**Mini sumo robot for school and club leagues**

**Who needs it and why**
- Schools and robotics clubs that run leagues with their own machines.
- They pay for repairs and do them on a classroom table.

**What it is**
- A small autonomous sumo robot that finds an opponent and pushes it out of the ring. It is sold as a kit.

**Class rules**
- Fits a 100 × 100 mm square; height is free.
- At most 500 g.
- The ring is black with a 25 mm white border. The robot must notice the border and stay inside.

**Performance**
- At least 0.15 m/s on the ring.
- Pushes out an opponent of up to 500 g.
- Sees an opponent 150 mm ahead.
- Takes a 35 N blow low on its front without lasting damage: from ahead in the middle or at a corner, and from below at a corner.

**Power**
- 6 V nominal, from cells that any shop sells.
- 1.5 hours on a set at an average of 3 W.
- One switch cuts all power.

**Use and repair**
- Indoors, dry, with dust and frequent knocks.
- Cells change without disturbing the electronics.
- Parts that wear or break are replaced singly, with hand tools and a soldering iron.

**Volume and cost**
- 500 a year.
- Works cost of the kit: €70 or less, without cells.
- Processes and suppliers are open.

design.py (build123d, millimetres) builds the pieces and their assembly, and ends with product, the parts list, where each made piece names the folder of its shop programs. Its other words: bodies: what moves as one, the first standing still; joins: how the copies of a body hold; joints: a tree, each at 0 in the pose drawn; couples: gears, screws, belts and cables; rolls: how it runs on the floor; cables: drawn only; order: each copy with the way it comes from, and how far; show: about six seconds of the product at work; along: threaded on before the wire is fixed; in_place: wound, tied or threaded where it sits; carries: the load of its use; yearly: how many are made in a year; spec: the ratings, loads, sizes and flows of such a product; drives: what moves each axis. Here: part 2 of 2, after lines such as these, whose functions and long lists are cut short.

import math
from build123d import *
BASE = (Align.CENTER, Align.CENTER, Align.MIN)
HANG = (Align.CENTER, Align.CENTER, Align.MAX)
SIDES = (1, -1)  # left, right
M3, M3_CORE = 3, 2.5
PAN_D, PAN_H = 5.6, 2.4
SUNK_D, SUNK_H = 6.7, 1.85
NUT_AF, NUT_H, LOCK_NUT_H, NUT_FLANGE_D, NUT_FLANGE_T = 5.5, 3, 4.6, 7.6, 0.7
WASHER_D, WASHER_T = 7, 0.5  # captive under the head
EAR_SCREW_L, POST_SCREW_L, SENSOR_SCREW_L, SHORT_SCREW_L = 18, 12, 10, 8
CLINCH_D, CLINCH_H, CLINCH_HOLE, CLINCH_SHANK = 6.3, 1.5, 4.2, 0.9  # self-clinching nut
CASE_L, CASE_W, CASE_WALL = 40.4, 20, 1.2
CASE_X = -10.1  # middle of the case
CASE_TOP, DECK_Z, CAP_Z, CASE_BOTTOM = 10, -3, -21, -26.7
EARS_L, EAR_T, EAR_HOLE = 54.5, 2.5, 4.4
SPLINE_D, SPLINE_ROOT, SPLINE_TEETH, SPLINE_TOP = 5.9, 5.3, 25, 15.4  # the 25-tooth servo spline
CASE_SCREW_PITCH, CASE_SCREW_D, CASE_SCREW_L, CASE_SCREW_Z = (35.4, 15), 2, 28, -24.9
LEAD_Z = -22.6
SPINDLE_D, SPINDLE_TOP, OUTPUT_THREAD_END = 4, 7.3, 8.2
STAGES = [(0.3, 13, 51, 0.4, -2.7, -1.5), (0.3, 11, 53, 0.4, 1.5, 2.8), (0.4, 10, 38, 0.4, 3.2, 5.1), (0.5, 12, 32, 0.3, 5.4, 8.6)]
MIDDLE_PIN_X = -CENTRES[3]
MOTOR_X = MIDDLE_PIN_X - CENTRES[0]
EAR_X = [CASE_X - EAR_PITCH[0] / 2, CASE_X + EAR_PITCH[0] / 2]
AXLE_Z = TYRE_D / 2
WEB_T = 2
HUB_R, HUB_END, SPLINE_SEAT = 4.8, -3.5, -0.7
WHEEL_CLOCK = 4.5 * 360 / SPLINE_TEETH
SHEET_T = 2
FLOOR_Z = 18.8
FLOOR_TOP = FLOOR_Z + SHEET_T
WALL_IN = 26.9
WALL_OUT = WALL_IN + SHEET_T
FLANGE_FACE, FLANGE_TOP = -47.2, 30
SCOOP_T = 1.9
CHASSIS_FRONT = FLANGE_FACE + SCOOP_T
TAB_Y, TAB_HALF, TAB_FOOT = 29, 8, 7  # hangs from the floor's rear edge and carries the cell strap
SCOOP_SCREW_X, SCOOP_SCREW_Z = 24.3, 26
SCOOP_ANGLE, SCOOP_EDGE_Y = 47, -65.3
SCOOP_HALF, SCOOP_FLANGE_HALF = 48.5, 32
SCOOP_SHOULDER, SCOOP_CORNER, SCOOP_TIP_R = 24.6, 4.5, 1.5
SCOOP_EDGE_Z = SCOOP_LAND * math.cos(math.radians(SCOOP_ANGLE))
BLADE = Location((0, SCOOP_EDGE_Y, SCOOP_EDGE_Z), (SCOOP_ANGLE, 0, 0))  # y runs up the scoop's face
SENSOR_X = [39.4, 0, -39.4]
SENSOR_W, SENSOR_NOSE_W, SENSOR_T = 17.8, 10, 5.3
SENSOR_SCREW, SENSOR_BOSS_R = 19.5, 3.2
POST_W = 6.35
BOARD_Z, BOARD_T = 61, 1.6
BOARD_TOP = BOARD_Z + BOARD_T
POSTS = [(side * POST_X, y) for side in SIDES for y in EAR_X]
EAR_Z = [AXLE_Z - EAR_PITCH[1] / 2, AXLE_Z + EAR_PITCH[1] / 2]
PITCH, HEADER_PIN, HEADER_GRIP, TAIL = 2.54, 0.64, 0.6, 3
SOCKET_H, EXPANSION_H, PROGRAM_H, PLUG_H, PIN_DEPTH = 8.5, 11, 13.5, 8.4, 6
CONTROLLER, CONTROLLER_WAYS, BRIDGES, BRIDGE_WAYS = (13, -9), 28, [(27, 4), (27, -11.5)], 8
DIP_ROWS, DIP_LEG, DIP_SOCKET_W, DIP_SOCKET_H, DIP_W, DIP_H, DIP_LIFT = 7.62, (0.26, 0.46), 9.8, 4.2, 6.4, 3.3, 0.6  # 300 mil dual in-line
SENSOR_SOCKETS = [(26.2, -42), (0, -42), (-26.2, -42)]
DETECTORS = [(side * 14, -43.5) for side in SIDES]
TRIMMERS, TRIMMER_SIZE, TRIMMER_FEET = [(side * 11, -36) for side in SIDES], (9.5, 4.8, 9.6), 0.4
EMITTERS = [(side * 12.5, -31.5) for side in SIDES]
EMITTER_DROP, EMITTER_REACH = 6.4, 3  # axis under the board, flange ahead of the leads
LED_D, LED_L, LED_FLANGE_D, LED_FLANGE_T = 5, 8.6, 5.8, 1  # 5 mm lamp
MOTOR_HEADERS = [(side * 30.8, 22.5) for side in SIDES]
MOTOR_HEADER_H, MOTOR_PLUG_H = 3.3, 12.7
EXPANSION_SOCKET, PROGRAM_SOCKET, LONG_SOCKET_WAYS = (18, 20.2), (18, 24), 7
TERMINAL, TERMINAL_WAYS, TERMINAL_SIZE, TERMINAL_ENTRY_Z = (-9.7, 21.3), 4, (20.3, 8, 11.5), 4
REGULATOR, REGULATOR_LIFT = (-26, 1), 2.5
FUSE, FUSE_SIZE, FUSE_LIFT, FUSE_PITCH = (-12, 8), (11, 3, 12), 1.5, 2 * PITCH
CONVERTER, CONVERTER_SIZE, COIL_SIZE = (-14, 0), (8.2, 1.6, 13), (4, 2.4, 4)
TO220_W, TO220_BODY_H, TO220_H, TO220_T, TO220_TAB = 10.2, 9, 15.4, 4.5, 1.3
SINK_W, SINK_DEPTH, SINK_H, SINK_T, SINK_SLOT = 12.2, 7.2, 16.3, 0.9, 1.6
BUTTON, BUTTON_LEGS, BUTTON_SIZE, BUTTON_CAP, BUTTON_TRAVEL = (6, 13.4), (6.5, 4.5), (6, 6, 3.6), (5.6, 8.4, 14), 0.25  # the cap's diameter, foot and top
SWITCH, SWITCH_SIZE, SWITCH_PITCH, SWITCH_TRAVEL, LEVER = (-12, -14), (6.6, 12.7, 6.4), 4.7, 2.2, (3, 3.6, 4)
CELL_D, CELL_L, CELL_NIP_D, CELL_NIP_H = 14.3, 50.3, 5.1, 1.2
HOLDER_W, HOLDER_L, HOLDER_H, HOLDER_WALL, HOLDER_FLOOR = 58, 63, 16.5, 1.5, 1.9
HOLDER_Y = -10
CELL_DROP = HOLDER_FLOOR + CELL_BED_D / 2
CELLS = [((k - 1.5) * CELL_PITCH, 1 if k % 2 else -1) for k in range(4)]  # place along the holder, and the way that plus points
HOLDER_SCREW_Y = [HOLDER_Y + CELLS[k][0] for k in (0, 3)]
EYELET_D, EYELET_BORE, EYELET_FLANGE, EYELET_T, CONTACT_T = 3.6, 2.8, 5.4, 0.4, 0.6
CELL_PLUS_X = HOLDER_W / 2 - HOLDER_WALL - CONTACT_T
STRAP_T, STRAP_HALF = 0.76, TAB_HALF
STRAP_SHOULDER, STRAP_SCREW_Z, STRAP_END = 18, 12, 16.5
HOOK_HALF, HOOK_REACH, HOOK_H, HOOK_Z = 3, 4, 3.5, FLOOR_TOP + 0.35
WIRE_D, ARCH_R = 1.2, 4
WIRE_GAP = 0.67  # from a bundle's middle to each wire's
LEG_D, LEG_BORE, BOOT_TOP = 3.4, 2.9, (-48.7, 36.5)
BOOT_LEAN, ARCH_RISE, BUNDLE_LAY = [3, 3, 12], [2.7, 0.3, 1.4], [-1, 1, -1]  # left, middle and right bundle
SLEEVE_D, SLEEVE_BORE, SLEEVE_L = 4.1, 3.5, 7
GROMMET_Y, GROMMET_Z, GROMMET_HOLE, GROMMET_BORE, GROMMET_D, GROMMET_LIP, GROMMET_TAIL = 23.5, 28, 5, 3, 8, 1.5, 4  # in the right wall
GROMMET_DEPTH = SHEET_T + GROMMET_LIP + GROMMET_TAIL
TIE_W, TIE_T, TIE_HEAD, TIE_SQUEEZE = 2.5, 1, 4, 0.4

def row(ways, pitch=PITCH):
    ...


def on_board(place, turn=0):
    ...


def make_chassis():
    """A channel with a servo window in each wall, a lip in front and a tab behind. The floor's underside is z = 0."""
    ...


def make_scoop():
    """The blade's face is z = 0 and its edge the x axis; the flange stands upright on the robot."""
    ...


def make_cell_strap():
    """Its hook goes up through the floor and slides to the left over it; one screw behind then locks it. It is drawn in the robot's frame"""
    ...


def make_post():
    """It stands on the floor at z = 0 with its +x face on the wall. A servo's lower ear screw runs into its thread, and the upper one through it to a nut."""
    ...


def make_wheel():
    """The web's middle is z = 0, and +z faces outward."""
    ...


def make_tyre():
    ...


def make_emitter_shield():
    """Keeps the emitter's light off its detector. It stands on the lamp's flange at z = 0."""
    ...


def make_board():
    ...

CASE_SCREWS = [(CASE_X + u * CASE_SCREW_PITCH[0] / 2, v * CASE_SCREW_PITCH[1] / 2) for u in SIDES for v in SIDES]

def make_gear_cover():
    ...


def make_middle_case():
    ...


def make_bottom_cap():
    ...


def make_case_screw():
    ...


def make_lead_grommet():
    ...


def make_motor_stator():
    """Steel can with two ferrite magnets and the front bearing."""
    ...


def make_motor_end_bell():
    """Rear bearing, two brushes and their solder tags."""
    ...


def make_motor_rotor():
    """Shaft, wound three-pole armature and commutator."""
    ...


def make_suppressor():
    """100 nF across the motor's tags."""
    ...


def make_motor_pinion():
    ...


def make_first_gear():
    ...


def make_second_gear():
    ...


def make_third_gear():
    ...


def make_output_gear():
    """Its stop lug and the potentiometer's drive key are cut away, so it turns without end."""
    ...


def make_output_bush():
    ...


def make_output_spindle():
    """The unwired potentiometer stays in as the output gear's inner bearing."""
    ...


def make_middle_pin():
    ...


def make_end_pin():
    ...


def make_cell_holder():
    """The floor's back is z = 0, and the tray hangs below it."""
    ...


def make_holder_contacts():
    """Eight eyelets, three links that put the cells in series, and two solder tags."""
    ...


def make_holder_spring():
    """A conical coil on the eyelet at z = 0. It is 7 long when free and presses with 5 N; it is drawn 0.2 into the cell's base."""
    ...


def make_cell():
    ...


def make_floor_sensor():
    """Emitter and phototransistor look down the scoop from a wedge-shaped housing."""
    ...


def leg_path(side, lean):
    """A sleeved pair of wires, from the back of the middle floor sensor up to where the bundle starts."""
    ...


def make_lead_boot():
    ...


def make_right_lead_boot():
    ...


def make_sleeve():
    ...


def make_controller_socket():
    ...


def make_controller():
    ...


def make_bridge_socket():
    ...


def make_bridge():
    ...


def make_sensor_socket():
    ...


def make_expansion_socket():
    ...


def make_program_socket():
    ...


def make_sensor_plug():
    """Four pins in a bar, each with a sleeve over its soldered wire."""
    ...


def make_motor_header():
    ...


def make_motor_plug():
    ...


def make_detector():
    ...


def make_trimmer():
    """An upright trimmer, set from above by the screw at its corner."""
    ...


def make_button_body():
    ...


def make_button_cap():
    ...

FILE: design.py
def make_emitter():
    """A 5 mm lamp along z with its leads bent toward +y, up into the board."""
    with BuildPart() as lamp:
        Cylinder(LED_D / 2, LED_L, align=BASE)
        fillet(lamp.edges().sort_by(Axis.Z)[-1], LED_D / 2 - 0.1)
        Cylinder(LED_FLANGE_D / 2, LED_FLANGE_T, align=BASE)
        with Locations(*row(2)):
            Box(0.5, 0.5, EMITTER_REACH + 0.25, align=HANG)
            with Locations((0, (EMITTER_DROP + TAIL) / 2, -EMITTER_REACH)):
                Box(0.5, EMITTER_DROP + TAIL, 0.5)
    return lamp.part


def make_terminal_block():
    long, deep, high = TERMINAL_SIZE
    poles = row(TERMINAL_WAYS, 2 * PITCH)
    with BuildPart() as block:
        Box(long, deep, high, align=BASE)
        chamfer(block.edges().filter_by(Axis.X).group_by(Axis.Z)[-1], 1.2)
        with Locations(*poles):
            Cylinder(0.5, TAIL, align=HANG)
        with Locations(*[(x, deep / 2, TERMINAL_ENTRY_Z) for x, _ in poles]):
            Box(3, 6, 3.4, mode=Mode.SUBTRACT)
        with Locations(*[(x, y, high) for x, y in poles]):
            Hole(1.9, 1)
            Box(0.6, 3.4, 1.8, align=HANG, mode=Mode.SUBTRACT)
    return block.part


def make_fuse():
    """A resettable fuse that stands on two legs."""
    wide, thick, high = FUSE_SIZE
    with BuildPart() as fuse:
        with Locations((0, 0, FUSE_LIFT)):
            Box(wide, thick, high, align=BASE)
        chamfer(fuse.edges().filter_by(Axis.Y), 2)
        with Locations(*[(x, y, -TAIL) for x, y in row(2, FUSE_PITCH)]):
            Cylinder(0.4, TAIL + FUSE_LIFT, align=BASE)
    return fuse.part


def make_converter():
    """A small step-up module that stands on three pins; its coil faces +y."""
    wide, thick, high = CONVERTER_SIZE
    with BuildPart() as converter:
        Box(wide, thick, high, align=BASE)
        with Locations((0, (thick + COIL_SIZE[1]) / 2, 5)):
            Box(*COIL_SIZE, align=BASE)
        with Locations(*row(3)):
            Box(HEADER_PIN, HEADER_PIN, TAIL, align=HANG)
    return converter.part


def make_regulator():
    """A TO-220 case; its tab faces +x."""
    with BuildPart() as case:
        with Locations((0.9, 0, REGULATOR_LIFT)):
            Box(TO220_T, TO220_W, TO220_BODY_H, align=BASE)
            with Locations(((TO220_T - TO220_TAB) / 2, 0, 0)):
                Box(TO220_TAB, TO220_W, TO220_H, align=BASE)
        with Locations((0, 0, REGULATOR_LIFT + TO220_H - 2.8)):
            Cylinder(1.8, 10, rotation=(0, 90, 0), mode=Mode.SUBTRACT)
        with Locations(*[(0, y, -TAIL) for y, _ in row(3)]):
            Box(0.5, 0.8, TAIL + REGULATOR_LIFT, align=BASE)
    return case.part


def make_heat_sink():
    """A channel with three fingers a side, whose clips hold it on the TO-220 tab."""
    back = 0.9 + TO220_T / 2 + SINK_T
    levels = [REGULATOR_LIFT + SINK_H * k / 3 for k in (1, 2)]
    with BuildPart() as sink:
        with Locations((back - SINK_DEPTH / 2, 0, REGULATOR_LIFT)):
            Box(SINK_DEPTH, SINK_W, SINK_H, align=BASE)
            with Locations((-SINK_T, 0, 0)):
                Box(SINK_DEPTH, SINK_W - 2 * SINK_T, SINK_H - SINK_T, align=BASE, mode=Mode.SUBTRACT)
        chamfer(sink.edges().filter_by(Axis.Y).group_by(Axis.Z)[-1], 0.7)
        with Locations(*[(back - SINK_T - TO220_TAB - 0.3, way * (SINK_W / 2 - 1.5), REGULATOR_LIFT + TO220_H - 1.5) for way in SIDES]):
            Box(0.6, 3, 2.6)
        with Locations(*[(back - SINK_DEPTH, 0, z) for z in levels]):
            Box(SINK_DEPTH, SINK_W, SINK_SLOT, mode=Mode.SUBTRACT)
        with Locations(*[(back, 0, z) for z in (*levels, REGULATOR_LIFT + SINK_H - 2.6)]):
            Box(2 * SINK_T, TO220_W - 1, SINK_SLOT, mode=Mode.SUBTRACT)
    return sink.part


def make_switch_body():
    wide, long, high = SWITCH_SIZE
    with BuildPart() as body:
        Box(wide, long, high, align=BASE)
        with Locations((0, 0, high)):
            Box(LEVER[0] + 0.2, LEVER[1] + SWITCH_TRAVEL, 1, align=HANG, mode=Mode.SUBTRACT)
        with Locations(*[(0, y) for y, _ in row(3, SWITCH_PITCH)]):
            Box(0.6, 1.2, TAIL, align=HANG)
    return body.part


def make_switch_lever():
    """Off: the lever stands over the unwired front pin."""
    with BuildPart() as lever:
        with Locations((0, -SWITCH_TRAVEL / 2, SWITCH_SIZE[2] - 0.95)):
            Box(LEVER[0], LEVER[1], LEVER[2] + 0.95, align=BASE)
        chamfer(lever.edges().group_by(Axis.Z)[-1], 0.3)
    return lever.part


# ---------------------------------------------------------------- Fasteners, bought


def pan_screw(length):
    with BuildPart() as screw:
        Cylinder(M3 / 2, length, align=HANG)
        chamfer(screw.edges().sort_by(Axis.Z)[0], 0.35)
        Cylinder(PAN_D / 2, PAN_H, align=BASE)
        fillet(screw.edges().sort_by(Axis.Z)[-1], 1.3)
        with Locations(*[Location((0, 0, PAN_H), (0, 0, turn)) for turn in (0, 90)]):
            Box(3, 0.7, 1.5, align=HANG, mode=Mode.SUBTRACT)
    return screw.part


def washer_screw(length):
    """A pan head screw whose washer is rolled on under the head; the washer bears on z = 0."""
    with BuildPart() as screw:
        Cylinder(WASHER_D / 2, WASHER_T, align=BASE)
        with Locations((0, 0, WASHER_T)):
            add(pan_screw(length))
    return screw.part


def make_ear_screw():
    return washer_screw(EAR_SCREW_L)


def make_post_screw():
    return washer_screw(POST_SCREW_L)


def make_sensor_screw():
    return pan_screw(SENSOR_SCREW_L)


def make_short_screw():
    return washer_screw(SHORT_SCREW_L)


def make_wheel_screw():
    return pan_screw(SHORT_SCREW_L)


def make_holder_screw():
    with BuildPart() as screw:
        Cylinder(M3 / 2, 6, align=HANG)
        Cone(M3 / 2, SUNK_D / 2, SUNK_H, align=HANG)
        with BuildSketch():
            RegularPolygon(1, 6, major_radius=False)
        extrude(amount=-1.2, mode=Mode.SUBTRACT)
    return screw.part


def make_lock_nut():
    with BuildPart() as nut:
        Cylinder(3.2, NUT_H, align=BASE)
        chamfer(nut.edges().filter_by(GeomType.CIRCLE), 0.4)
        with BuildSketch():
            RegularPolygon(NUT_AF / 2, 6, major_radius=False)
        extrude(amount=NUT_H, mode=Mode.INTERSECT)
        Cylinder(NUT_FLANGE_D / 2, NUT_FLANGE_T, align=BASE)
        with Locations((0, 0, NUT_H)):
            Cone(2.6, 2.2, LOCK_NUT_H - NUT_H, align=BASE)
        Cylinder(M3 / 2, LOCK_NUT_H, align=BASE, mode=Mode.SUBTRACT)
    return nut.part


def make_clinch_nut():
    with BuildPart() as nut:
        Cylinder(CLINCH_D / 2, CLINCH_H, align=BASE)
        Cylinder(CLINCH_HOLE / 2, CLINCH_SHANK, align=HANG)
        Cylinder(M3 / 2, 2 * CLINCH_H, mode=Mode.SUBTRACT)
    return nut.part


def make_supply_grommet():
    """Its groove takes the wall, whose outer face is z = 0, and its tail points inward."""
    with BuildPart() as grommet:
        with Locations((0, 0, GROMMET_LIP / 2), (0, 0, -SHEET_T - GROMMET_LIP / 2)):
            Cylinder(GROMMET_D / 2, GROMMET_LIP)
        fillet(grommet.edges().filter_by(GeomType.CIRCLE), 0.4 * GROMMET_LIP)
        Cylinder(GROMMET_HOLE / 2, GROMMET_DEPTH, align=HANG)
        Cylinder(GROMMET_BORE / 2, 2 * GROMMET_DEPTH, mode=Mode.SUBTRACT)
    return grommet.part


def make_cable_tie():
    """Squeezes the grommet's tail on both supply wires, so that they can neither be pulled off their tags nor slip out to the wheel."""
    inside = GROMMET_HOLE / 2 - TIE_SQUEEZE
    with BuildPart() as tie:
        Cylinder(inside + TIE_T, TIE_W)
        with Locations((0, inside + (TIE_T + TIE_HEAD) / 2, 0)):
            Box(TIE_HEAD, TIE_HEAD, TIE_HEAD)
        Cylinder(inside, TIE_W, mode=Mode.SUBTRACT)
    return tie.part


# ---------------------------------------------------------------- Places


def facing(point, way):
    """A place whose z axis points that way."""
    return Plane(Vector(point), z_dir=Vector(way)).location


SERVOS = [Plane((side * WALL_OUT, 0, AXLE_Z), x_dir=(0, 1, 0), z_dir=(side, 0, 0)).location for side in SIDES]
WHEELS = [servo * Location((0, 0, SPLINE_TOP - SPLINE_SEAT), (0, 0, WHEEL_CLOCK)) for servo in SERVOS]
POST_SCREWS, EAR_BOLTS = [[(side, y, z) for side in SIDES for y in EAR_X] for z in EAR_Z]
HOLDER = Location((0, HOLDER_Y, FLOOR_Z))
GROMMET = Plane((-WALL_OUT, GROMMET_Y, GROMMET_Z), x_dir=(0, -1, 0), z_dir=(-1, 0, 0)).location
CELL_Z = FLOOR_Z - CELL_DROP
LAMPS = [Location((x, y - EMITTER_REACH, BOARD_Z - EMITTER_DROP), (90, 0, 0)) for x, y in EMITTERS]
UP, DOWN, REARWARD = Vector(0, 0, 1), Vector(0, 0, -1), Vector(0, 1, 0)

# Each sensor bundle from its boot up to where it arches over to its plug: point, direction, and whether a sleeve starts there
BUNDLES = [
    [((40.6, -41.8, 43), (-0.2, 0.8, 0.6), False), ((39.7, -34.6, 48), (0, 0.25, 1), True), ((39.3, -33, 64), (-0.1, -0.05, 1), False), ((38, -34, 70.4), (-0.3, -0.2, 1), True)],
    [((6.6, -44.8, 44), (0.5, 0.4, 0.8), False), ((6.8, -44.5, 51), (-0.45, -0.5, 0.75), False), ((3.4, -51.5, 59.5), (0, 0, 1), True), ((2.6, -51.5, 78), (-0.1, 0, 1), False)],
    [((-30.5, -43.6, 43.5), (-0.55, 0.35, 0.75), False), ((-36.2, -40.8, 50), (-0.25, 0, 1), True), ((-38, -39.4, 63.3), (0.1, 0.2, 1), False), ((-33, -33.6, 77), (0.3, 0.1, 1), False)],
]
SLEEVES = [facing(point, way) for bundle in BUNDLES for point, way, sleeved in bundle if sleeved]


def curve(stations):
    """Points and directions about 2 mm apart along a smooth way through (point, direction) stations."""
    out = []
    for (a, p), (b, q) in zip(stations, stations[1:]):
        a, b, p, q = Vector(a), Vector(b), Vector(p).normalized(), Vector(q).normalized()
        pull = (b - a).length / (3 * math.cos(math.radians(p.get_angle(q)) / 4) ** 2)
        edge = Edge.make_bezier(a, a + p * pull, b - q * pull, b)
        steps = math.ceil(edge.length / 2)
        out += [(edge @ (k / steps), edge % (k / steps)) for k in range(bool(out), steps + 1)]
    return out


def arch(start, plug, rise):
    """The stations over a quarter circle and straight down into a plug."""
    out = Vector(start.X - plug.X, start.Y - plug.Y, 0).normalized()
    knee = plug + UP * rise
    return [(knee + (out + UP) * ARCH_R, -out), (knee, DOWN), (plug, DOWN)]


def cable(colour, way):
    return {"d": WIRE_D, "finish": f"{colour} plastic", "through": [["frame", [round(v, 2) for v in point], [round(v, 3) for v in direction]] for point, direction in way]}


def sensor_wire(k, pin):
    """One of a floor sensor's four wires: up its leg of the boot, along the bundle, and over into its pin of the plug."""
    side, layer = [-1, -1, 1, 1][pin], [-1, 1, 1, -1][pin] * BUNDLE_LAY[k]

    def beside(point, direction, across):
        deep = direction.cross(Vector(1, 0, 0)).normalized()
        return point + (deep * layer + deep.cross(direction) * across) * WIRE_GAP, direction

    leg, shift = leg_path(side, BOOT_LEAN[k]), Vector(SENSOR_X[k], 0, 0)
    stations = [(shift + Vector(BOOT_LEAN[k], *BOOT_TOP), UP)]
    for point, way, sleeved in BUNDLES[k]:
        stations += [(Vector(point) + Vector(way).normalized() * along, way) for along in (0, SLEEVE_L)[:1 + sleeved]]
    bundle = [beside(*station, side) for station in curve(stations)]
    plug = Vector(*SENSOR_SOCKETS[k], BOARD_TOP + SOCKET_H + PLUG_H) + Vector(row(4)[pin])
    return [beside(leg @ (i / 8) + shift, leg % (i / 8), 0) for i in range(8)] + bundle[:-1] + curve([bundle[-1], *arch(bundle[-1][0], plug, ARCH_RISE[k])])


def motor_wire(k, pole):
    """From a motor's tag along the cap's floor, out through the grommet, and up round the board's rear edge."""
    side, (x, y) = SIDES[k], MOTOR_HEADERS[k]
    inside = [(SERVOS[k] * Location((u, pole * side * v, LEAD_Z))).position for u, v in ((MOTOR_X + 1, 5), (0, 0.7), (CASE_X + CASE_L / 2 + 2, 0.7))]
    rise = [[((17, 26, 40), (1, 0.5, 0.8)), ((32.5, 30, 59), (0.5, 0, 1)), ((33.4, 30.9, 77), (-0.1, 0, 1))],
            [((-11, 22, 46), (-0.4, 0.6, 1)), ((-17.5, 32.5, 64), (-0.5, 0, 1)), ((-25, 30.4, 77), (-0.4, -0.2, 1))]][k]
    plug = Vector(x - pole * PITCH / 2, y, BOARD_TOP + MOTOR_HEADER_H + MOTOR_PLUG_H)
    rise = [(Vector(p) - Vector(pole * 0.8, 0, 0), way) for p, way in rise]
    return curve([*[(p, REARWARD) for p in inside], *rise, *arch(rise[-1][0], plug, 0.2)])


def supply_wire(plus):
    """From a tag of the holder in through the right wall's grommet, and up round the board's rear edge into the terminal block."""
    tag = Vector(-HOLDER_W / 2 - EYELET_T - WIRE_D / 2, HOLDER_Y + CELLS[0 if plus else 3][0], CELL_Z + 4.4)
    mouth = Vector(-WALL_OUT - GROMMET_LIP, GROMMET_Y + (-1 if plus else 1) * WIRE_D / 2, GROMMET_Z)
    entry = Vector(TERMINAL[0] + row(TERMINAL_WAYS, 2 * PITCH)[2 if plus else 1][0], TERMINAL[1] + 1, BOARD_TOP + TERMINAL_ENTRY_Z)
    inward = Vector(1, 0, 0)
    start = [(tag, (-0.15, 1, 0.1)), ((tag.X - 2, 8, tag.Z + 3), (-0.1, 1, 0))] if plus else [(tag, (-0.3, 1, 0))]
    wall = [(mouth - (inward + UP) * ARCH_R, UP), (mouth, inward), (mouth + inward * (GROMMET_LIP + GROMMET_DEPTH + (3 if plus else 0)), inward)]
    return curve([*start, *wall, ((entry.X, 30.2, 44), UP), ((entry.X, 30.2, entry.Z - 4.6), UP), (entry + Vector(0, 3.3, 0), -REARWARD), (entry, -REARWARD)])


if __name__ == "__main__":
    gear_cover, middle_case, bottom_cap, case_screw, grommet = make_gear_cover(), make_middle_case(), make_bottom_cap(), make_case_screw(), make_lead_grommet()
    stator, end_bell, rotor, pinion, suppressor = make_motor_stator(), make_motor_end_bell(), make_motor_rotor(), make_motor_pinion(), make_suppressor()
    first_gear, second_gear, third_gear, output_gear = make_first_gear(), make_second_gear(), make_third_gear(), make_output_gear()
    bush, spindle, middle_pin, end_pin = make_output_bush(), make_output_spindle(), make_middle_pin(), make_end_pin()
    wheel, tyre, post, shield, cell, spring = make_wheel(), make_tyre(), make_post(), make_emitter_shield(), make_cell(), make_holder_spring()
    sensor, boot, sleeve, socket, plug = make_floor_sensor(), make_lead_boot(), make_sleeve(), make_sensor_socket(), make_sensor_plug()
    header, motor_plug, detector, emitter, trimmer = make_motor_header(), make_motor_plug(), make_detector(), make_emitter(), make_trimmer()
    ear_screw, sensor_screw, short_screw, wheel_screw, holder_screw = make_ear_screw(), make_sensor_screw(), make_short_screw(), make_wheel_screw(), make_holder_screw()
    bridge_socket, bridge, post_screw, nut, clinch_nut = make_bridge_socket(), make_bridge(), make_post_screw(), make_lock_nut(), make_clinch_nut()
    on_motor, on_middle_pin = Location((MOTOR_X, 0, 0)), Location((MIDDLE_PIN_X, 0, 0))

    assembly = Compound(children=[
        Location((0, 0, FLOOR_Z)) * make_chassis(),  # Chassis-1
        BLADE * make_scoop(),  # Scoop-1
        make_cell_strap(),  # Cell strap-1
        *[Location((x, y, FLOOR_TOP), (0, 0, 0 if x > 0 else 180)) * post for x, y in POSTS],  # Post
        Location((0, 0, BOARD_Z)) * make_board(),  # Board-1
        *[place * wheel for place in WHEELS],  # Wheel
        *[place * tyre for place in WHEELS],  # Tyre
        *[place * Location((0, 0, WEB_T / 2)) * wheel_screw for place in WHEELS],  # Wheel screw
        *[servo * gear_cover for servo in SERVOS],  # Gear cover
        *[servo * middle_case for servo in SERVOS],  # Middle case
        *[servo * bottom_cap for servo in SERVOS],  # Bottom cap
        *[servo * Location((x, y, CASE_SCREW_Z), (180, 0, 0)) * case_screw for servo in SERVOS for x, y in CASE_SCREWS],  # Case screw
        *[servo * grommet for servo in SERVOS],  # Lead grommet
        *[servo * stator for servo in SERVOS],  # Motor stator
        *[servo * end_bell for servo in SERVOS],  # Motor end bell
        *[servo * suppressor for servo in SERVOS],  # Suppressor
        *[servo * on_motor * rotor for servo in SERVOS],  # Motor rotor
        *[servo * on_motor * pinion for servo in SERVOS],  # Motor pinion
        *[servo * on_middle_pin * first_gear for servo in SERVOS],  # First gear
        *[servo * on_motor * second_gear for servo in SERVOS],  # Second gear
        *[servo * on_middle_pin * third_gear for servo in SERVOS],  # Third gear
        *[servo * output_gear for servo in SERVOS],  # Output gear
        *[servo * bush for servo in SERVOS],  # Output bush
        *[servo * spindle for servo in SERVOS],  # Output spindle
        *[servo * on_middle_pin * middle_pin for servo in SERVOS],  # Middle pin
        *[servo * on_motor * end_pin for servo in SERVOS],  # End pin
        HOLDER * make_cell_holder(),  # Cell holder-1
        HOLDER * make_holder_contacts(),  # Holder contacts-1
        *[facing((-way * CELL_PLUS_X, HOLDER_Y + y, CELL_Z), (way, 0, 0)) * spring for y, way in CELLS],  # Holder spring
        *[facing((way * (CELL_PLUS_X - CELL_L), HOLDER_Y + y, CELL_Z), (way, 0, 0)) * cell for y, way in CELLS],  # Cell
        *[BLADE * Location((x, 0, 0)) * sensor for x in SENSOR_X],  # Floor sensor
        *[Location((x, 0, 0)) * boot for x in SENSOR_X[:2]],  # Lead boot
        Location((SENSOR_X[2], 0, 0)) * make_right_lead_boot(),  # Right lead boot-1
        *[place * sleeve for place in SLEEVES],  # Sleeve
        *[on_board(place) * socket for place in SENSOR_SOCKETS],  # Sensor socket
        *[on_board(place) * Location((0, 0, SOCKET_H)) * plug for place in SENSOR_SOCKETS],  # Sensor plug
        *[on_board(place) * header for place in MOTOR_HEADERS],  # Motor header
        *[on_board(place) * Location((0, 0, MOTOR_HEADER_H)) * motor_plug for place in MOTOR_HEADERS],  # Motor plug
        *[on_board(place) * detector for place in DETECTORS],  # Detector
        *[on_board(place) * trimmer for place in TRIMMERS],  # Trimmer
        *[place * emitter for place in LAMPS],  # Emitter
        *[place * Location((0, 0, LED_FLANGE_T)) * shield for place in LAMPS],  # Emitter shield
        on_board(CONTROLLER) * make_controller_socket(),  # Controller socket-1
        on_board(CONTROLLER) * Location((0, 0, DIP_SOCKET_H)) * make_controller(),  # Controller-1
        *[on_board(place) * bridge_socket for place in BRIDGES],  # Bridge socket
        *[on_board(place) * Location((0, 0, DIP_SOCKET_H)) * bridge for place in BRIDGES],  # Bridge
        on_board(EXPANSION_SOCKET) * make_expansion_socket(),  # Expansion socket-1
        on_board(PROGRAM_SOCKET) * make_program_socket(),  # Program socket-1
        on_board(TERMINAL) * make_terminal_block(),  # Terminal block-1
        on_board(FUSE) * make_fuse(),  # Fuse-1
        on_board(CONVERTER) * make_converter(),  # Converter-1
        on_board(REGULATOR) * make_regulator(),  # Regulator-1
        on_board(REGULATOR) * make_heat_sink(),  # Heat sink-1
        on_board(BUTTON) * make_button_body(),  # Button body-1
        on_board(BUTTON) * make_button_cap(),  # Button cap-1
        on_board(SWITCH) * make_switch_body(),  # Switch body-1
        on_board(SWITCH) * make_switch_lever(),  # Switch lever-1
        *[facing((side * (WALL_OUT + EAR_T), y, z), (side, 0, 0)) * ear_screw for side, y, z in EAR_BOLTS],  # Ear screw
        *[facing((side * (WALL_OUT + EAR_T), y, z), (side, 0, 0)) * post_screw for side, y, z in POST_SCREWS],  # Post screw
        *[BLADE * Location((x, SENSOR_SCREW, SENSOR_T)) * sensor_screw for x in SENSOR_X],  # Sensor screw
        *[on_board(place) * short_screw for place in POSTS],  # Short screw
        *[facing((side * SCOOP_SCREW_X, FLANGE_FACE, SCOOP_SCREW_Z), -REARWARD) * short_screw for side in SIDES],  # Short screw
        facing((0, TAB_Y + STRAP_T, STRAP_SCREW_Z), REARWARD) * short_screw,  # Short screw-7
        *[facing((0, y, FLOOR_Z - HOLDER_FLOOR), DOWN) * holder_screw for y in HOLDER_SCREW_Y],  # Holder screw
        *[facing((side * (WALL_IN - POST_W), y, z), (-side, 0, 0)) * nut for side, y, z in EAR_BOLTS],  # Lock nut
        *[Location((0, y, FLOOR_TOP)) * clinch_nut for y in HOLDER_SCREW_Y],  # Clinch nut
        *[facing((side * SCOOP_SCREW_X, CHASSIS_FRONT + SHEET_T, SCOOP_SCREW_Z), REARWARD) * clinch_nut for side in SIDES],  # Clinch nut
        facing((0, TAB_Y - SHEET_T, STRAP_SCREW_Z), -REARWARD) * clinch_nut,  # Clinch nut-5
        *[BLADE * Location((x, SENSOR_SCREW, -SCOOP_T), (180, 0, 0)) * clinch_nut for x in SENSOR_X],  # Clinch nut
        GROMMET * make_supply_grommet(),  # Supply grommet-1
        GROMMET * Location((0, 0, (GROMMET_TAIL - 0.4) / 2 - GROMMET_DEPTH)) * make_cable_tie(),  # Cable tie-1
    ])


# ---------------------------------------------------------------- Product


def copies(name, *numbers):
    return [f"{name}-{n}" for n in numbers]


def put(names, way, travel):
    return {"put": names, "from": [round(v, 3) for v in way], "travel": travel}


def ear_fixing(n, side):
    return [put([f"Post screw-{n}"], (side, 0, 0), 25), put([f"Ear screw-{n}"], (side, 0, 0), 25), put([f"Lock nut-{n}"], (-side, 0, 0), 8)]


def bought(name, material, finish, grams, **more):
    return {"bought": name, "material": material, "finish": finish, "grams": grams, **more}


def washer_screw_piece(length, grams, more=""):
    thread = {"male": True, "d": M3, "pitch": 0.5, "from": [0, 0, 0], "to": [0, 0, WASHER_T - length]}
    return bought(f"pan head screw M3x{length}, cross recess, with captive washer{more}, ISO 10644", "steel", "zinc steel", grams, threads=[thread])


# The maker buys a stock servo and converts it: board, stop lug and drive key out, leads and capacitor on. It is listed as converted
SERVO = "standard hobby servo 40 g, turns on and on, 6 V 1 A, 0.29 N m, 192:1, control board removed"
HOLDER_UNIT = "battery holder 4 x AA, 58 x 63 x 16.5, 6 V"
SWITCH_UNIT = "slide switch SPDT, 12.7 x 6.6, 2.2 mm travel, 28 V 6 A"
BUTTON_UNIT = "tall tactile switch 6 x 6 with a white cap, 12 V 50 mA"
SERVO_PIECES = {
    "Gear cover": bought(SERVO, "ABS", "black plastic", 3.6, threads=[{"male": False, "d": CASE_SCREW_D, "pitch": 0.4, "from": [x, y, DECK_Z], "to": [x, y, DECK_Z + 8]} for x, y in CASE_SCREWS]),
    "Middle case": bought(SERVO, "ABS", "black plastic", 4.6),
    "Bottom cap": bought(SERVO, "ABS", "black plastic", 1.7),
    "Lead grommet": bought(SERVO, "rubber", "black rubber", 0.1),
    "Motor stator": bought(SERVO, "steel", "zinc steel", 8),
    "Motor end bell": bought(SERVO, "PA6", "white plastic", 0.6),
    "Motor rotor": bought(SERVO, "steel and copper", "copper", 6),
    "Motor pinion": bought(SERVO, "brass", "brass", 0.1),
    "Suppressor": bought(SERVO, "ceramic", "orange plastic", 0.1),
    "First gear": bought(SERVO, "acetal (POM)", "white plastic", 0.4),
    "Second gear": bought(SERVO, "acetal (POM)", "white plastic", 0.4),
    "Third gear": bought(SERVO, "acetal (POM)", "white plastic", 0.6),
    "Output gear": bought(SERVO, "PA6-GF30", "light grey plastic", 1, threads=[{"male": False, "d": M3, "pitch": 0.5, "from": [0, 0, SPLINE_TOP], "to": [0, 0, OUTPUT_THREAD_END]}]),
    "Output bush": bought(SERVO, "sintered bronze", "bronze", 0.4),
    "Output spindle": bought(SERVO, "steel and phenolic", "dark grey plastic", 2.4),
    "Middle pin": bought(SERVO, "hardened shaft steel", "steel", 0.2),
    "End pin": bought(SERVO, "hardened shaft steel", "steel", 0.15),
    "Case screw": bought(SERVO, "steel", "zinc steel", 0.7, threads=[{"male": True, "d": CASE_SCREW_D, "pitch": 0.4, "from": [0, 0, -18], "to": [0, 0, -CASE_SCREW_L]}]),
}
SERVO_COPIES = [[f"{name}-{n}" for name in SERVO_PIECES if name != "Case screw"] + copies("Case screw", *range(4 * n - 3, 4 * n + 1)) for n in (1, 2)]
HANDS = [("left", 1), ("right", 2)]
# From the output inward: body, its gear, and where it turns
TRAIN = [("wheel", "Output gear", 0), ("third gear", "Third gear", MIDDLE_PIN_X), ("second gear", "Second gear", MOTOR_X), ("first gear", "First gear", MIDDLE_PIN_X), ("rotor", "Motor pinion", MOTOR_X)]
WITH_GEAR = {"wheel": ["Wheel", "Tyre", "Wheel screw"], "rotor": ["Motor rotor"]}
CHIPS = {"Controller-1": "Controller socket-1", "Bridge-1": "Bridge socket-1", "Bridge-2": "Bridge socket-2"}
SOLDERED = [*CHIPS.values(), *copies("Sensor socket", 1, 2, 3), *copies("Motor header", 1, 2), *copies("Detector", 1, 2), *copies("Trimmer", 1, 2),
            "Expansion socket-1", "Program socket-1", "Terminal block-1", "Fuse-1", "Converter-1", "Regulator-1"]
BOOTS = ["Lead boot-1", "Lead boot-2", "Right lead boot-1"]
OFF_BLADE = BLADE.z_axis.direction

product = {
    "name": "Mini sumo robot",
    "yearly": 500,
    "pieces": {
        "Chassis": {"folder": "chassis", "material": "mild steel S235", "finish": "#161616 paint"},
        "Scoop": {"folder": "scoop", "material": "mild steel S235", "finish": "#161616 paint"},
        "Cell strap": {"folder": "cell_strap", "material": "mild steel S235", "finish": "#161616 paint"},
        "Post": {"folder": "post", "material": "acetal (POM)", "finish": "white plastic"},
        "Board": {"folder": "board", "material": "FR4", "finish": "#a8a25e plastic"},
        "Wheel": {"folder": "wheel", "material": "ABS", "finish": "#f7d618 plastic"},
        "Tyre": {"folder": "tyre", "material": "silicone", "finish": "#f9e21e plastic"},
        "Emitter shield": {"folder": "emitter_shield", "material": "aluminium 6061-T6", "finish": "aluminium"},
        **SERVO_PIECES,
        "Cell holder": bought(HOLDER_UNIT, "PP", "black plastic", 14),
        "Holder contacts": bought(HOLDER_UNIT, "brass", "nickel", 2),
        "Holder spring": bought(HOLDER_UNIT, "spring steel", "nickel", 0.2, flexible=True),
        "Cell": {"bought": "CELL AA", "material": "alkaline cell", "finish": "#2a2a2a plastic", "grams": 23},
        "Floor sensor": bought("reflective infrared sensor QRB1134, 5 V 20 mA, four wires", "PC", "#141414 plastic", 1.5),
        "Lead boot": bought("heat-shrink breakout sleeve, two legs", "rubber", "#3a3a3a plastic", 0.2),
        "Right lead boot": bought("heat-shrink breakout sleeve, two legs", "rubber", "#3a3a3a plastic", 0.2),
        "Sleeve": bought("heat-shrink sleeve 3.5 x 7", "rubber", "#3a3a3a plastic", 0.03),
        "Sensor socket": bought("socket strip 1x4, 2.54 mm pitch, 8.5 mm high, 3 A", "PBT-GF30", "black plastic", 0.3),
        "Sensor plug": bought("pin header plug 1x4, 2.54 mm pitch, sleeved", "PBT-GF30", "#2c2c2c plastic", 0.4),
        "Motor header": bought("keyed pin header 1x2, 2.54 mm pitch, 4 A", "PA6", "white plastic", 0.3),
        "Motor plug": bought("crimp plug 1x2, 2.54 mm pitch, 4 A", "PA6", "black plastic", 0.4),
        "Detector": bought("modulated infrared detector IS471F, 5 V", "epoxy", "black plastic", 0.2),
        "Trimmer": bought("cermet trimmer 3296W, set from above, 500 ohm, 0.5 W", "PBT-GF30", "#2a8fdc plastic", 0.9),
        "Button body": bought(BUTTON_UNIT, "PA6", "black plastic", 0.3),
        "Button cap": bought(BUTTON_UNIT, "acetal (POM)", "white plastic", 0.2),
        "Emitter": bought("infrared LED 5 mm, 940 nm, 100 mA, 0.15 W", "epoxy", "clear", 0.3),
        "Controller socket": bought("socket DIP-28, 7.62 mm rows", "PBT-GF30", "black plastic", 1.3),
        "Controller": bought("microcontroller PIC16F876, DIP-28, 4 to 5.5 V, 0.05 W", "epoxy", "#262626 plastic", 2.2),
        "Bridge socket": bought("socket DIP-8, 7.62 mm rows, 1 A a pin", "PBT-GF30", "black plastic", 0.4),
        "Bridge": bought("H-bridge chip TA6586, DIP-8, 3 to 14 V, 3 A", "epoxy", "#262626 plastic", 0.5),
        "Expansion socket": bought("socket strip 1x7, 2.54 mm pitch, 11 mm high", "PBT-GF30", "black plastic", 0.6),
        "Program socket": bought("socket strip 1x7, 2.54 mm pitch, 13.5 mm high", "PBT-GF30", "black plastic", 0.8),
        "Terminal block": bought("terminal block, 4 poles, pcb 5.08 mm, 11.5 mm high, 300 V, 10 A", "PA6", "#b4b6b4 plastic", 5),
        "Fuse": bought("resettable fuse 2 A, 16 V, two legs, 5.08 mm pitch", "epoxy", "#d9a520 plastic", 1),
        "Converter": bought("step-up converter module 6 V 0.3 A, runs from 2 V, three pins", "FR4", "#1f6b3a plastic", 0.8),
        "Regulator": bought("low-dropout regulator LF50, 5 V 0.5 A, TO-220", "copper and epoxy", "tin", 1.9),
        "Heat sink": bought("clip-on heat sink for TO-220, 25 K/W", "aluminium", "#202020 paint", 1.2),
        "Switch body": bought(SWITCH_UNIT, "zinc steel", "zinc steel", 1.5),
        "Switch lever": bought(SWITCH_UNIT, "acetal (POM)", "black plastic", 0.1),
        "Ear screw": washer_screw_piece(EAR_SCREW_L, 1.3),
        "Post screw": washer_screw_piece(POST_SCREW_L, 1),
        "Sensor screw": {"bought": "ISO7045 M3x10"},  # with a nylon locking patch
        "Short screw": washer_screw_piece(SHORT_SCREW_L, 0.9, " and nylon locking patch"),
        "Wheel screw": {"bought": "ISO7045 M3x8", "finish": "blackened steel"},
        "Holder screw": {"bought": "ISO10642 M3x6"},  # with a nylon locking patch
        "Lock nut": bought("nylon-insert flange nut M3", "steel", "zinc steel", 0.6, threads=[{"male": False, "d": M3, "pitch": 0.5, "from": [0, 0, 0], "to": [0, 0, LOCK_NUT_H]}]),
        "Clinch nut": {"bought": "CLINCH M3"},
        "Supply grommet": bought("rubber sleeve grommet for a 5 mm hole, 5 x 3, 2 mm panel", "rubber", "black rubber", 0.25),
        "Cable tie": bought("cable tie 2.5 x 100, cut short", "PA6", "black plastic", 0.1),
    },
    "bodies": {
        "frame": ["Chassis-1"],
        **{f"{hand} {body}": [f"{name}-{n}" for name in (gear, *WITH_GEAR.get(body, []))] for hand, n in HANDS for body, gear, _ in TRAIN},
        "switch lever": ["Switch lever-1"],
        "button cap": ["Button cap-1"],
    },
    "joins": [
        *[[f"Tyre-{n}", f"Wheel-{n}", "press"] for n in (1, 2)],  # Shore A 60, stretched over the ridge
        *[[f"Clinch nut-{n}", "Chassis-1", "press"] for n in (1, 2, 3, 4, 5)],
        *[[f"Clinch nut-{n}", "Scoop-1", "press"] for n in (6, 7, 8)],
        ["Supply grommet-1", "Chassis-1", "snap"],
        ["Cable tie-1", "Supply grommet-1", "clamp"],
        *[[name, "Board-1", "solder"] for name in (*SOLDERED, "Switch body-1", "Button body-1", *copies("Emitter", 1, 2))],
        *[[f"Emitter shield-{n}", f"Emitter-{n}", "glue"] for n in (1, 2)],
        *[[chip, socket, "press"] for chip, socket in CHIPS.items()],
        *[[f"Sensor plug-{n}", f"Sensor socket-{n}", "press"] for n in (1, 2, 3)],
        *[[f"Motor plug-{n}", f"Motor header-{n}", "press"] for n in (1, 2)],
        *[[f"Cell-{n}", "Cell holder-1", "snap"] for n in (1, 2, 3, 4)],
        ["Heat sink-1", "Regulator-1", "clamp"],
        *[[f"{a}-{n}", f"{b}-{n}", how] for n in (1, 2) for a, b, how in (
            ("Motor stator", "Middle case", "press"), ("Motor end bell", "Motor stator", "crimp"), ("Motor pinion", "Motor rotor", "press"), ("Output spindle", "Middle case", "press"))],
    ],
    "joints": [
        *[{"name": f"{hand} {body}", "type": "hinge", "on": "frame", "moves": f"{hand} {body}", "at": [SIDES[n - 1] * WALL_OUT, y, AXLE_Z], "axis": [1, 0, 0]} for hand, n in HANDS for body, _, y in TRAIN],
        {"name": "power", "type": "slide", "on": "frame", "moves": "switch lever", "at": [*SWITCH, BOARD_TOP + SWITCH_SIZE[2]], "axis": [0, 1, 0], "range": [0, SWITCH_TRAVEL]},
        {"name": "start", "type": "slide", "on": "frame", "moves": "button cap", "at": [*BUTTON, BOARD_TOP + BUTTON_SIZE[2]], "axis": [0, 0, -1], "range": [0, BUTTON_TRAVEL]},
    ],
    "couples": [{"follows": f"{hand} {fast[0]}", "drive": f"{hand} {slow[0]}", "ratio": -stage[2] / stage[1], "between": [f"{fast[1]}-{n}", f"{slow[1]}-{n}"]}
                for hand, n in HANDS for slow, fast, stage in zip(TRAIN, TRAIN[1:], STAGES[::-1])],
    "drives": [{"joint": f"{hand} wheel", "by": [f"Motor stator-{n}", f"Motor rotor-{n}"], "rated": 0.094, "peak": 0.29, "speed": 435} for hand, n in HANDS],
    "rolls": {"along": [0, -1, 0], "wheels": [[f"{hand} wheel", f"Tyre-{n}"] for hand, n in HANDS]},
    # Rails: 6 V 2.2 A from four AA cells, by the red and black supply wires to the terminal block, then through a 2 A resettable fuse and the switch, which cuts everything.
    #        5 V 0.15 A from the regulator, for the controller and the sensors. Step-up converter U7 holds its input at 6 V while the motors pull the cells down as far as 2 V.
    # Left and right motor, 1 A stalled: bridges U2 and U3 (3 A), by a red and a black wire from plugs J2 and J3.
    # Left, middle and right floor sensor: inputs RA0 to RA2, by four wires each from plugs J4 to J6.
    # Left and right detector with emitter: inputs RB0 and RB1, soldered to the board. Start button: RB2. There is no brake, encoder or fan.
    "cables": [
        *[cable(colour, sensor_wire(k, pin)) for k in range(3) for pin, colour in enumerate(("white", "#1f8fd6", "#22b09a", "#ee7f3c"))],
        *[cable(colour, motor_wire(k, pole)) for k in range(2) for pole, colour in ((-1, "#d0301e"), (1, "black"))],
        cable("#d0301e", supply_wire(True)),
        cable("black", supply_wire(False)),
    ],

    "order": [
        {"put": ["Chassis-1"]},
        put(copies("Clinch nut", 1, 2), UP, 30),
        {"put": copies("Clinch nut", 3, 4), "path": [[0, 2, 0], [0, 0, 15]]},
        put(["Clinch nut-5"], -REARWARD, 6),
        put(["Supply grommet-1"], (-1, 0, 0), 10),
        put(["Cell holder-1", "Holder contacts-1", *copies("Holder spring", 1, 2, 3, 4)], DOWN, 20),
        put(copies("Holder screw", 1, 2), DOWN, 25),
        {"put": ["Cable tie-1"], "in_place": "tied"},
        # The front post stands on its spigot and the servo lies on its ledges until they are screwed; the rear post then covers the leads' notch
        *[step for k, side in enumerate(SIDES) for step in (
            put([f"Post-{2 * k + 1}"], UP, 30),
            put(SERVO_COPIES[k], (side, 0, 0), 35),
            *ear_fixing(2 * k + 1, side),
            put([f"Post-{2 * k + 2}"], UP, 30),
            *ear_fixing(2 * k + 2, side),
        )],
        {"group": "board", "steps": [
            {"put": ["Board-1"]},
            put(SOLDERED, UP, 10),
            put(["Switch body-1", "Switch lever-1"], UP, 10),
            put(["Button body-1", "Button cap-1"], UP, 10),
            put(list(CHIPS), UP, 10),
            put(["Heat sink-1"], UP, 20),
            put(copies("Emitter", 1, 2), DOWN, 10),
            put(copies("Emitter shield", 1, 2), -REARWARD, 15),
        ]},
        put(["@board"], UP, 20),
        put(copies("Short screw", 1, 2, 3, 4), UP, 30),
        put(copies("Motor plug", 1, 2), UP, 15),
        *[step for n, side in zip((1, 2), SIDES) for step in (
            {"group": f"wheel {n}", "steps": [{"put": [f"Wheel-{n}"]}, put([f"Tyre-{n}"], (side, 0, 0), 10)]},
            put([f"@wheel {n}"], (side, 0, 0), 15),
            put([f"Wheel screw-{n}"], (side, 0, 0), 15),
        )],
        {"group": "scoop", "steps": [
            {"put": ["Scoop-1"]},
            put(copies("Clinch nut", 6, 7, 8), -OFF_BLADE, 10),
            put(copies("Floor sensor", 1, 2, 3), OFF_BLADE, 20),
            put(copies("Sensor screw", 1, 2, 3), OFF_BLADE, 20),
        ]},
        # The robot stands level on its wheels on a flat plate, and the scoop's edge lies on that plate while its screws are tightened from the front
        put(["@scoop"], -REARWARD, 20),
        put(copies("Short screw", 5, 6), -REARWARD, 30),
        {"put": BOOTS + copies("Sleeve", *range(1, len(SLEEVES) + 1)), "in_place": "threaded"},  # shrunk on before the plugs are soldered to the wires
        put(copies("Sensor plug", 1, 2, 3), UP, 15),
        put(copies("Cell", 1, 2, 3, 4), DOWN, 20),
        {"put": ["Cell strap-1"], "path": [[-HOOK_REACH, 0, 0], [0, 0, -25]]},
        put(["Short screw-7"], REARWARD, 20),
    ],
    "show": [
        {"move": {"power": SWITCH_TRAVEL}, "seconds": 0.4},
        {"move": {"start": BUTTON_TRAVEL}, "seconds": 0.2},
        {"move": {"start": 0}, "seconds": 0.2},
        {"move": {"roll": 240}, "seconds": 2.1},
        {"move": {"roll": 60}, "seconds": 1.6},
        {"move": {"roll": 220}, "seconds": 1.5},
    ],
    # An opponent of 500 g rides on the scoop and pushes with its own weight; the blows below are the brief's 35 N
    "carries": [{"on": ["Scoop-1"], "newtons": 7, "way": [0, 1, -1]}],
    "spec": {"grams": 410, "volts": 6, "watts": 3, "run_hours": 1.5, "loads": [
        {"on": "Scoop-1", "newtons": 35, "way": way, "at": [x, SCOOP_EDGE_Y, SCOOP_EDGE_Z]}
        for x, way in ((0, [0, 1, 0]), (SCOOP_HALF - SCOOP_TIP_R, [0, 1, 0]), (SCOOP_HALF - SCOOP_TIP_R, [0, 0, 1]))]},
}
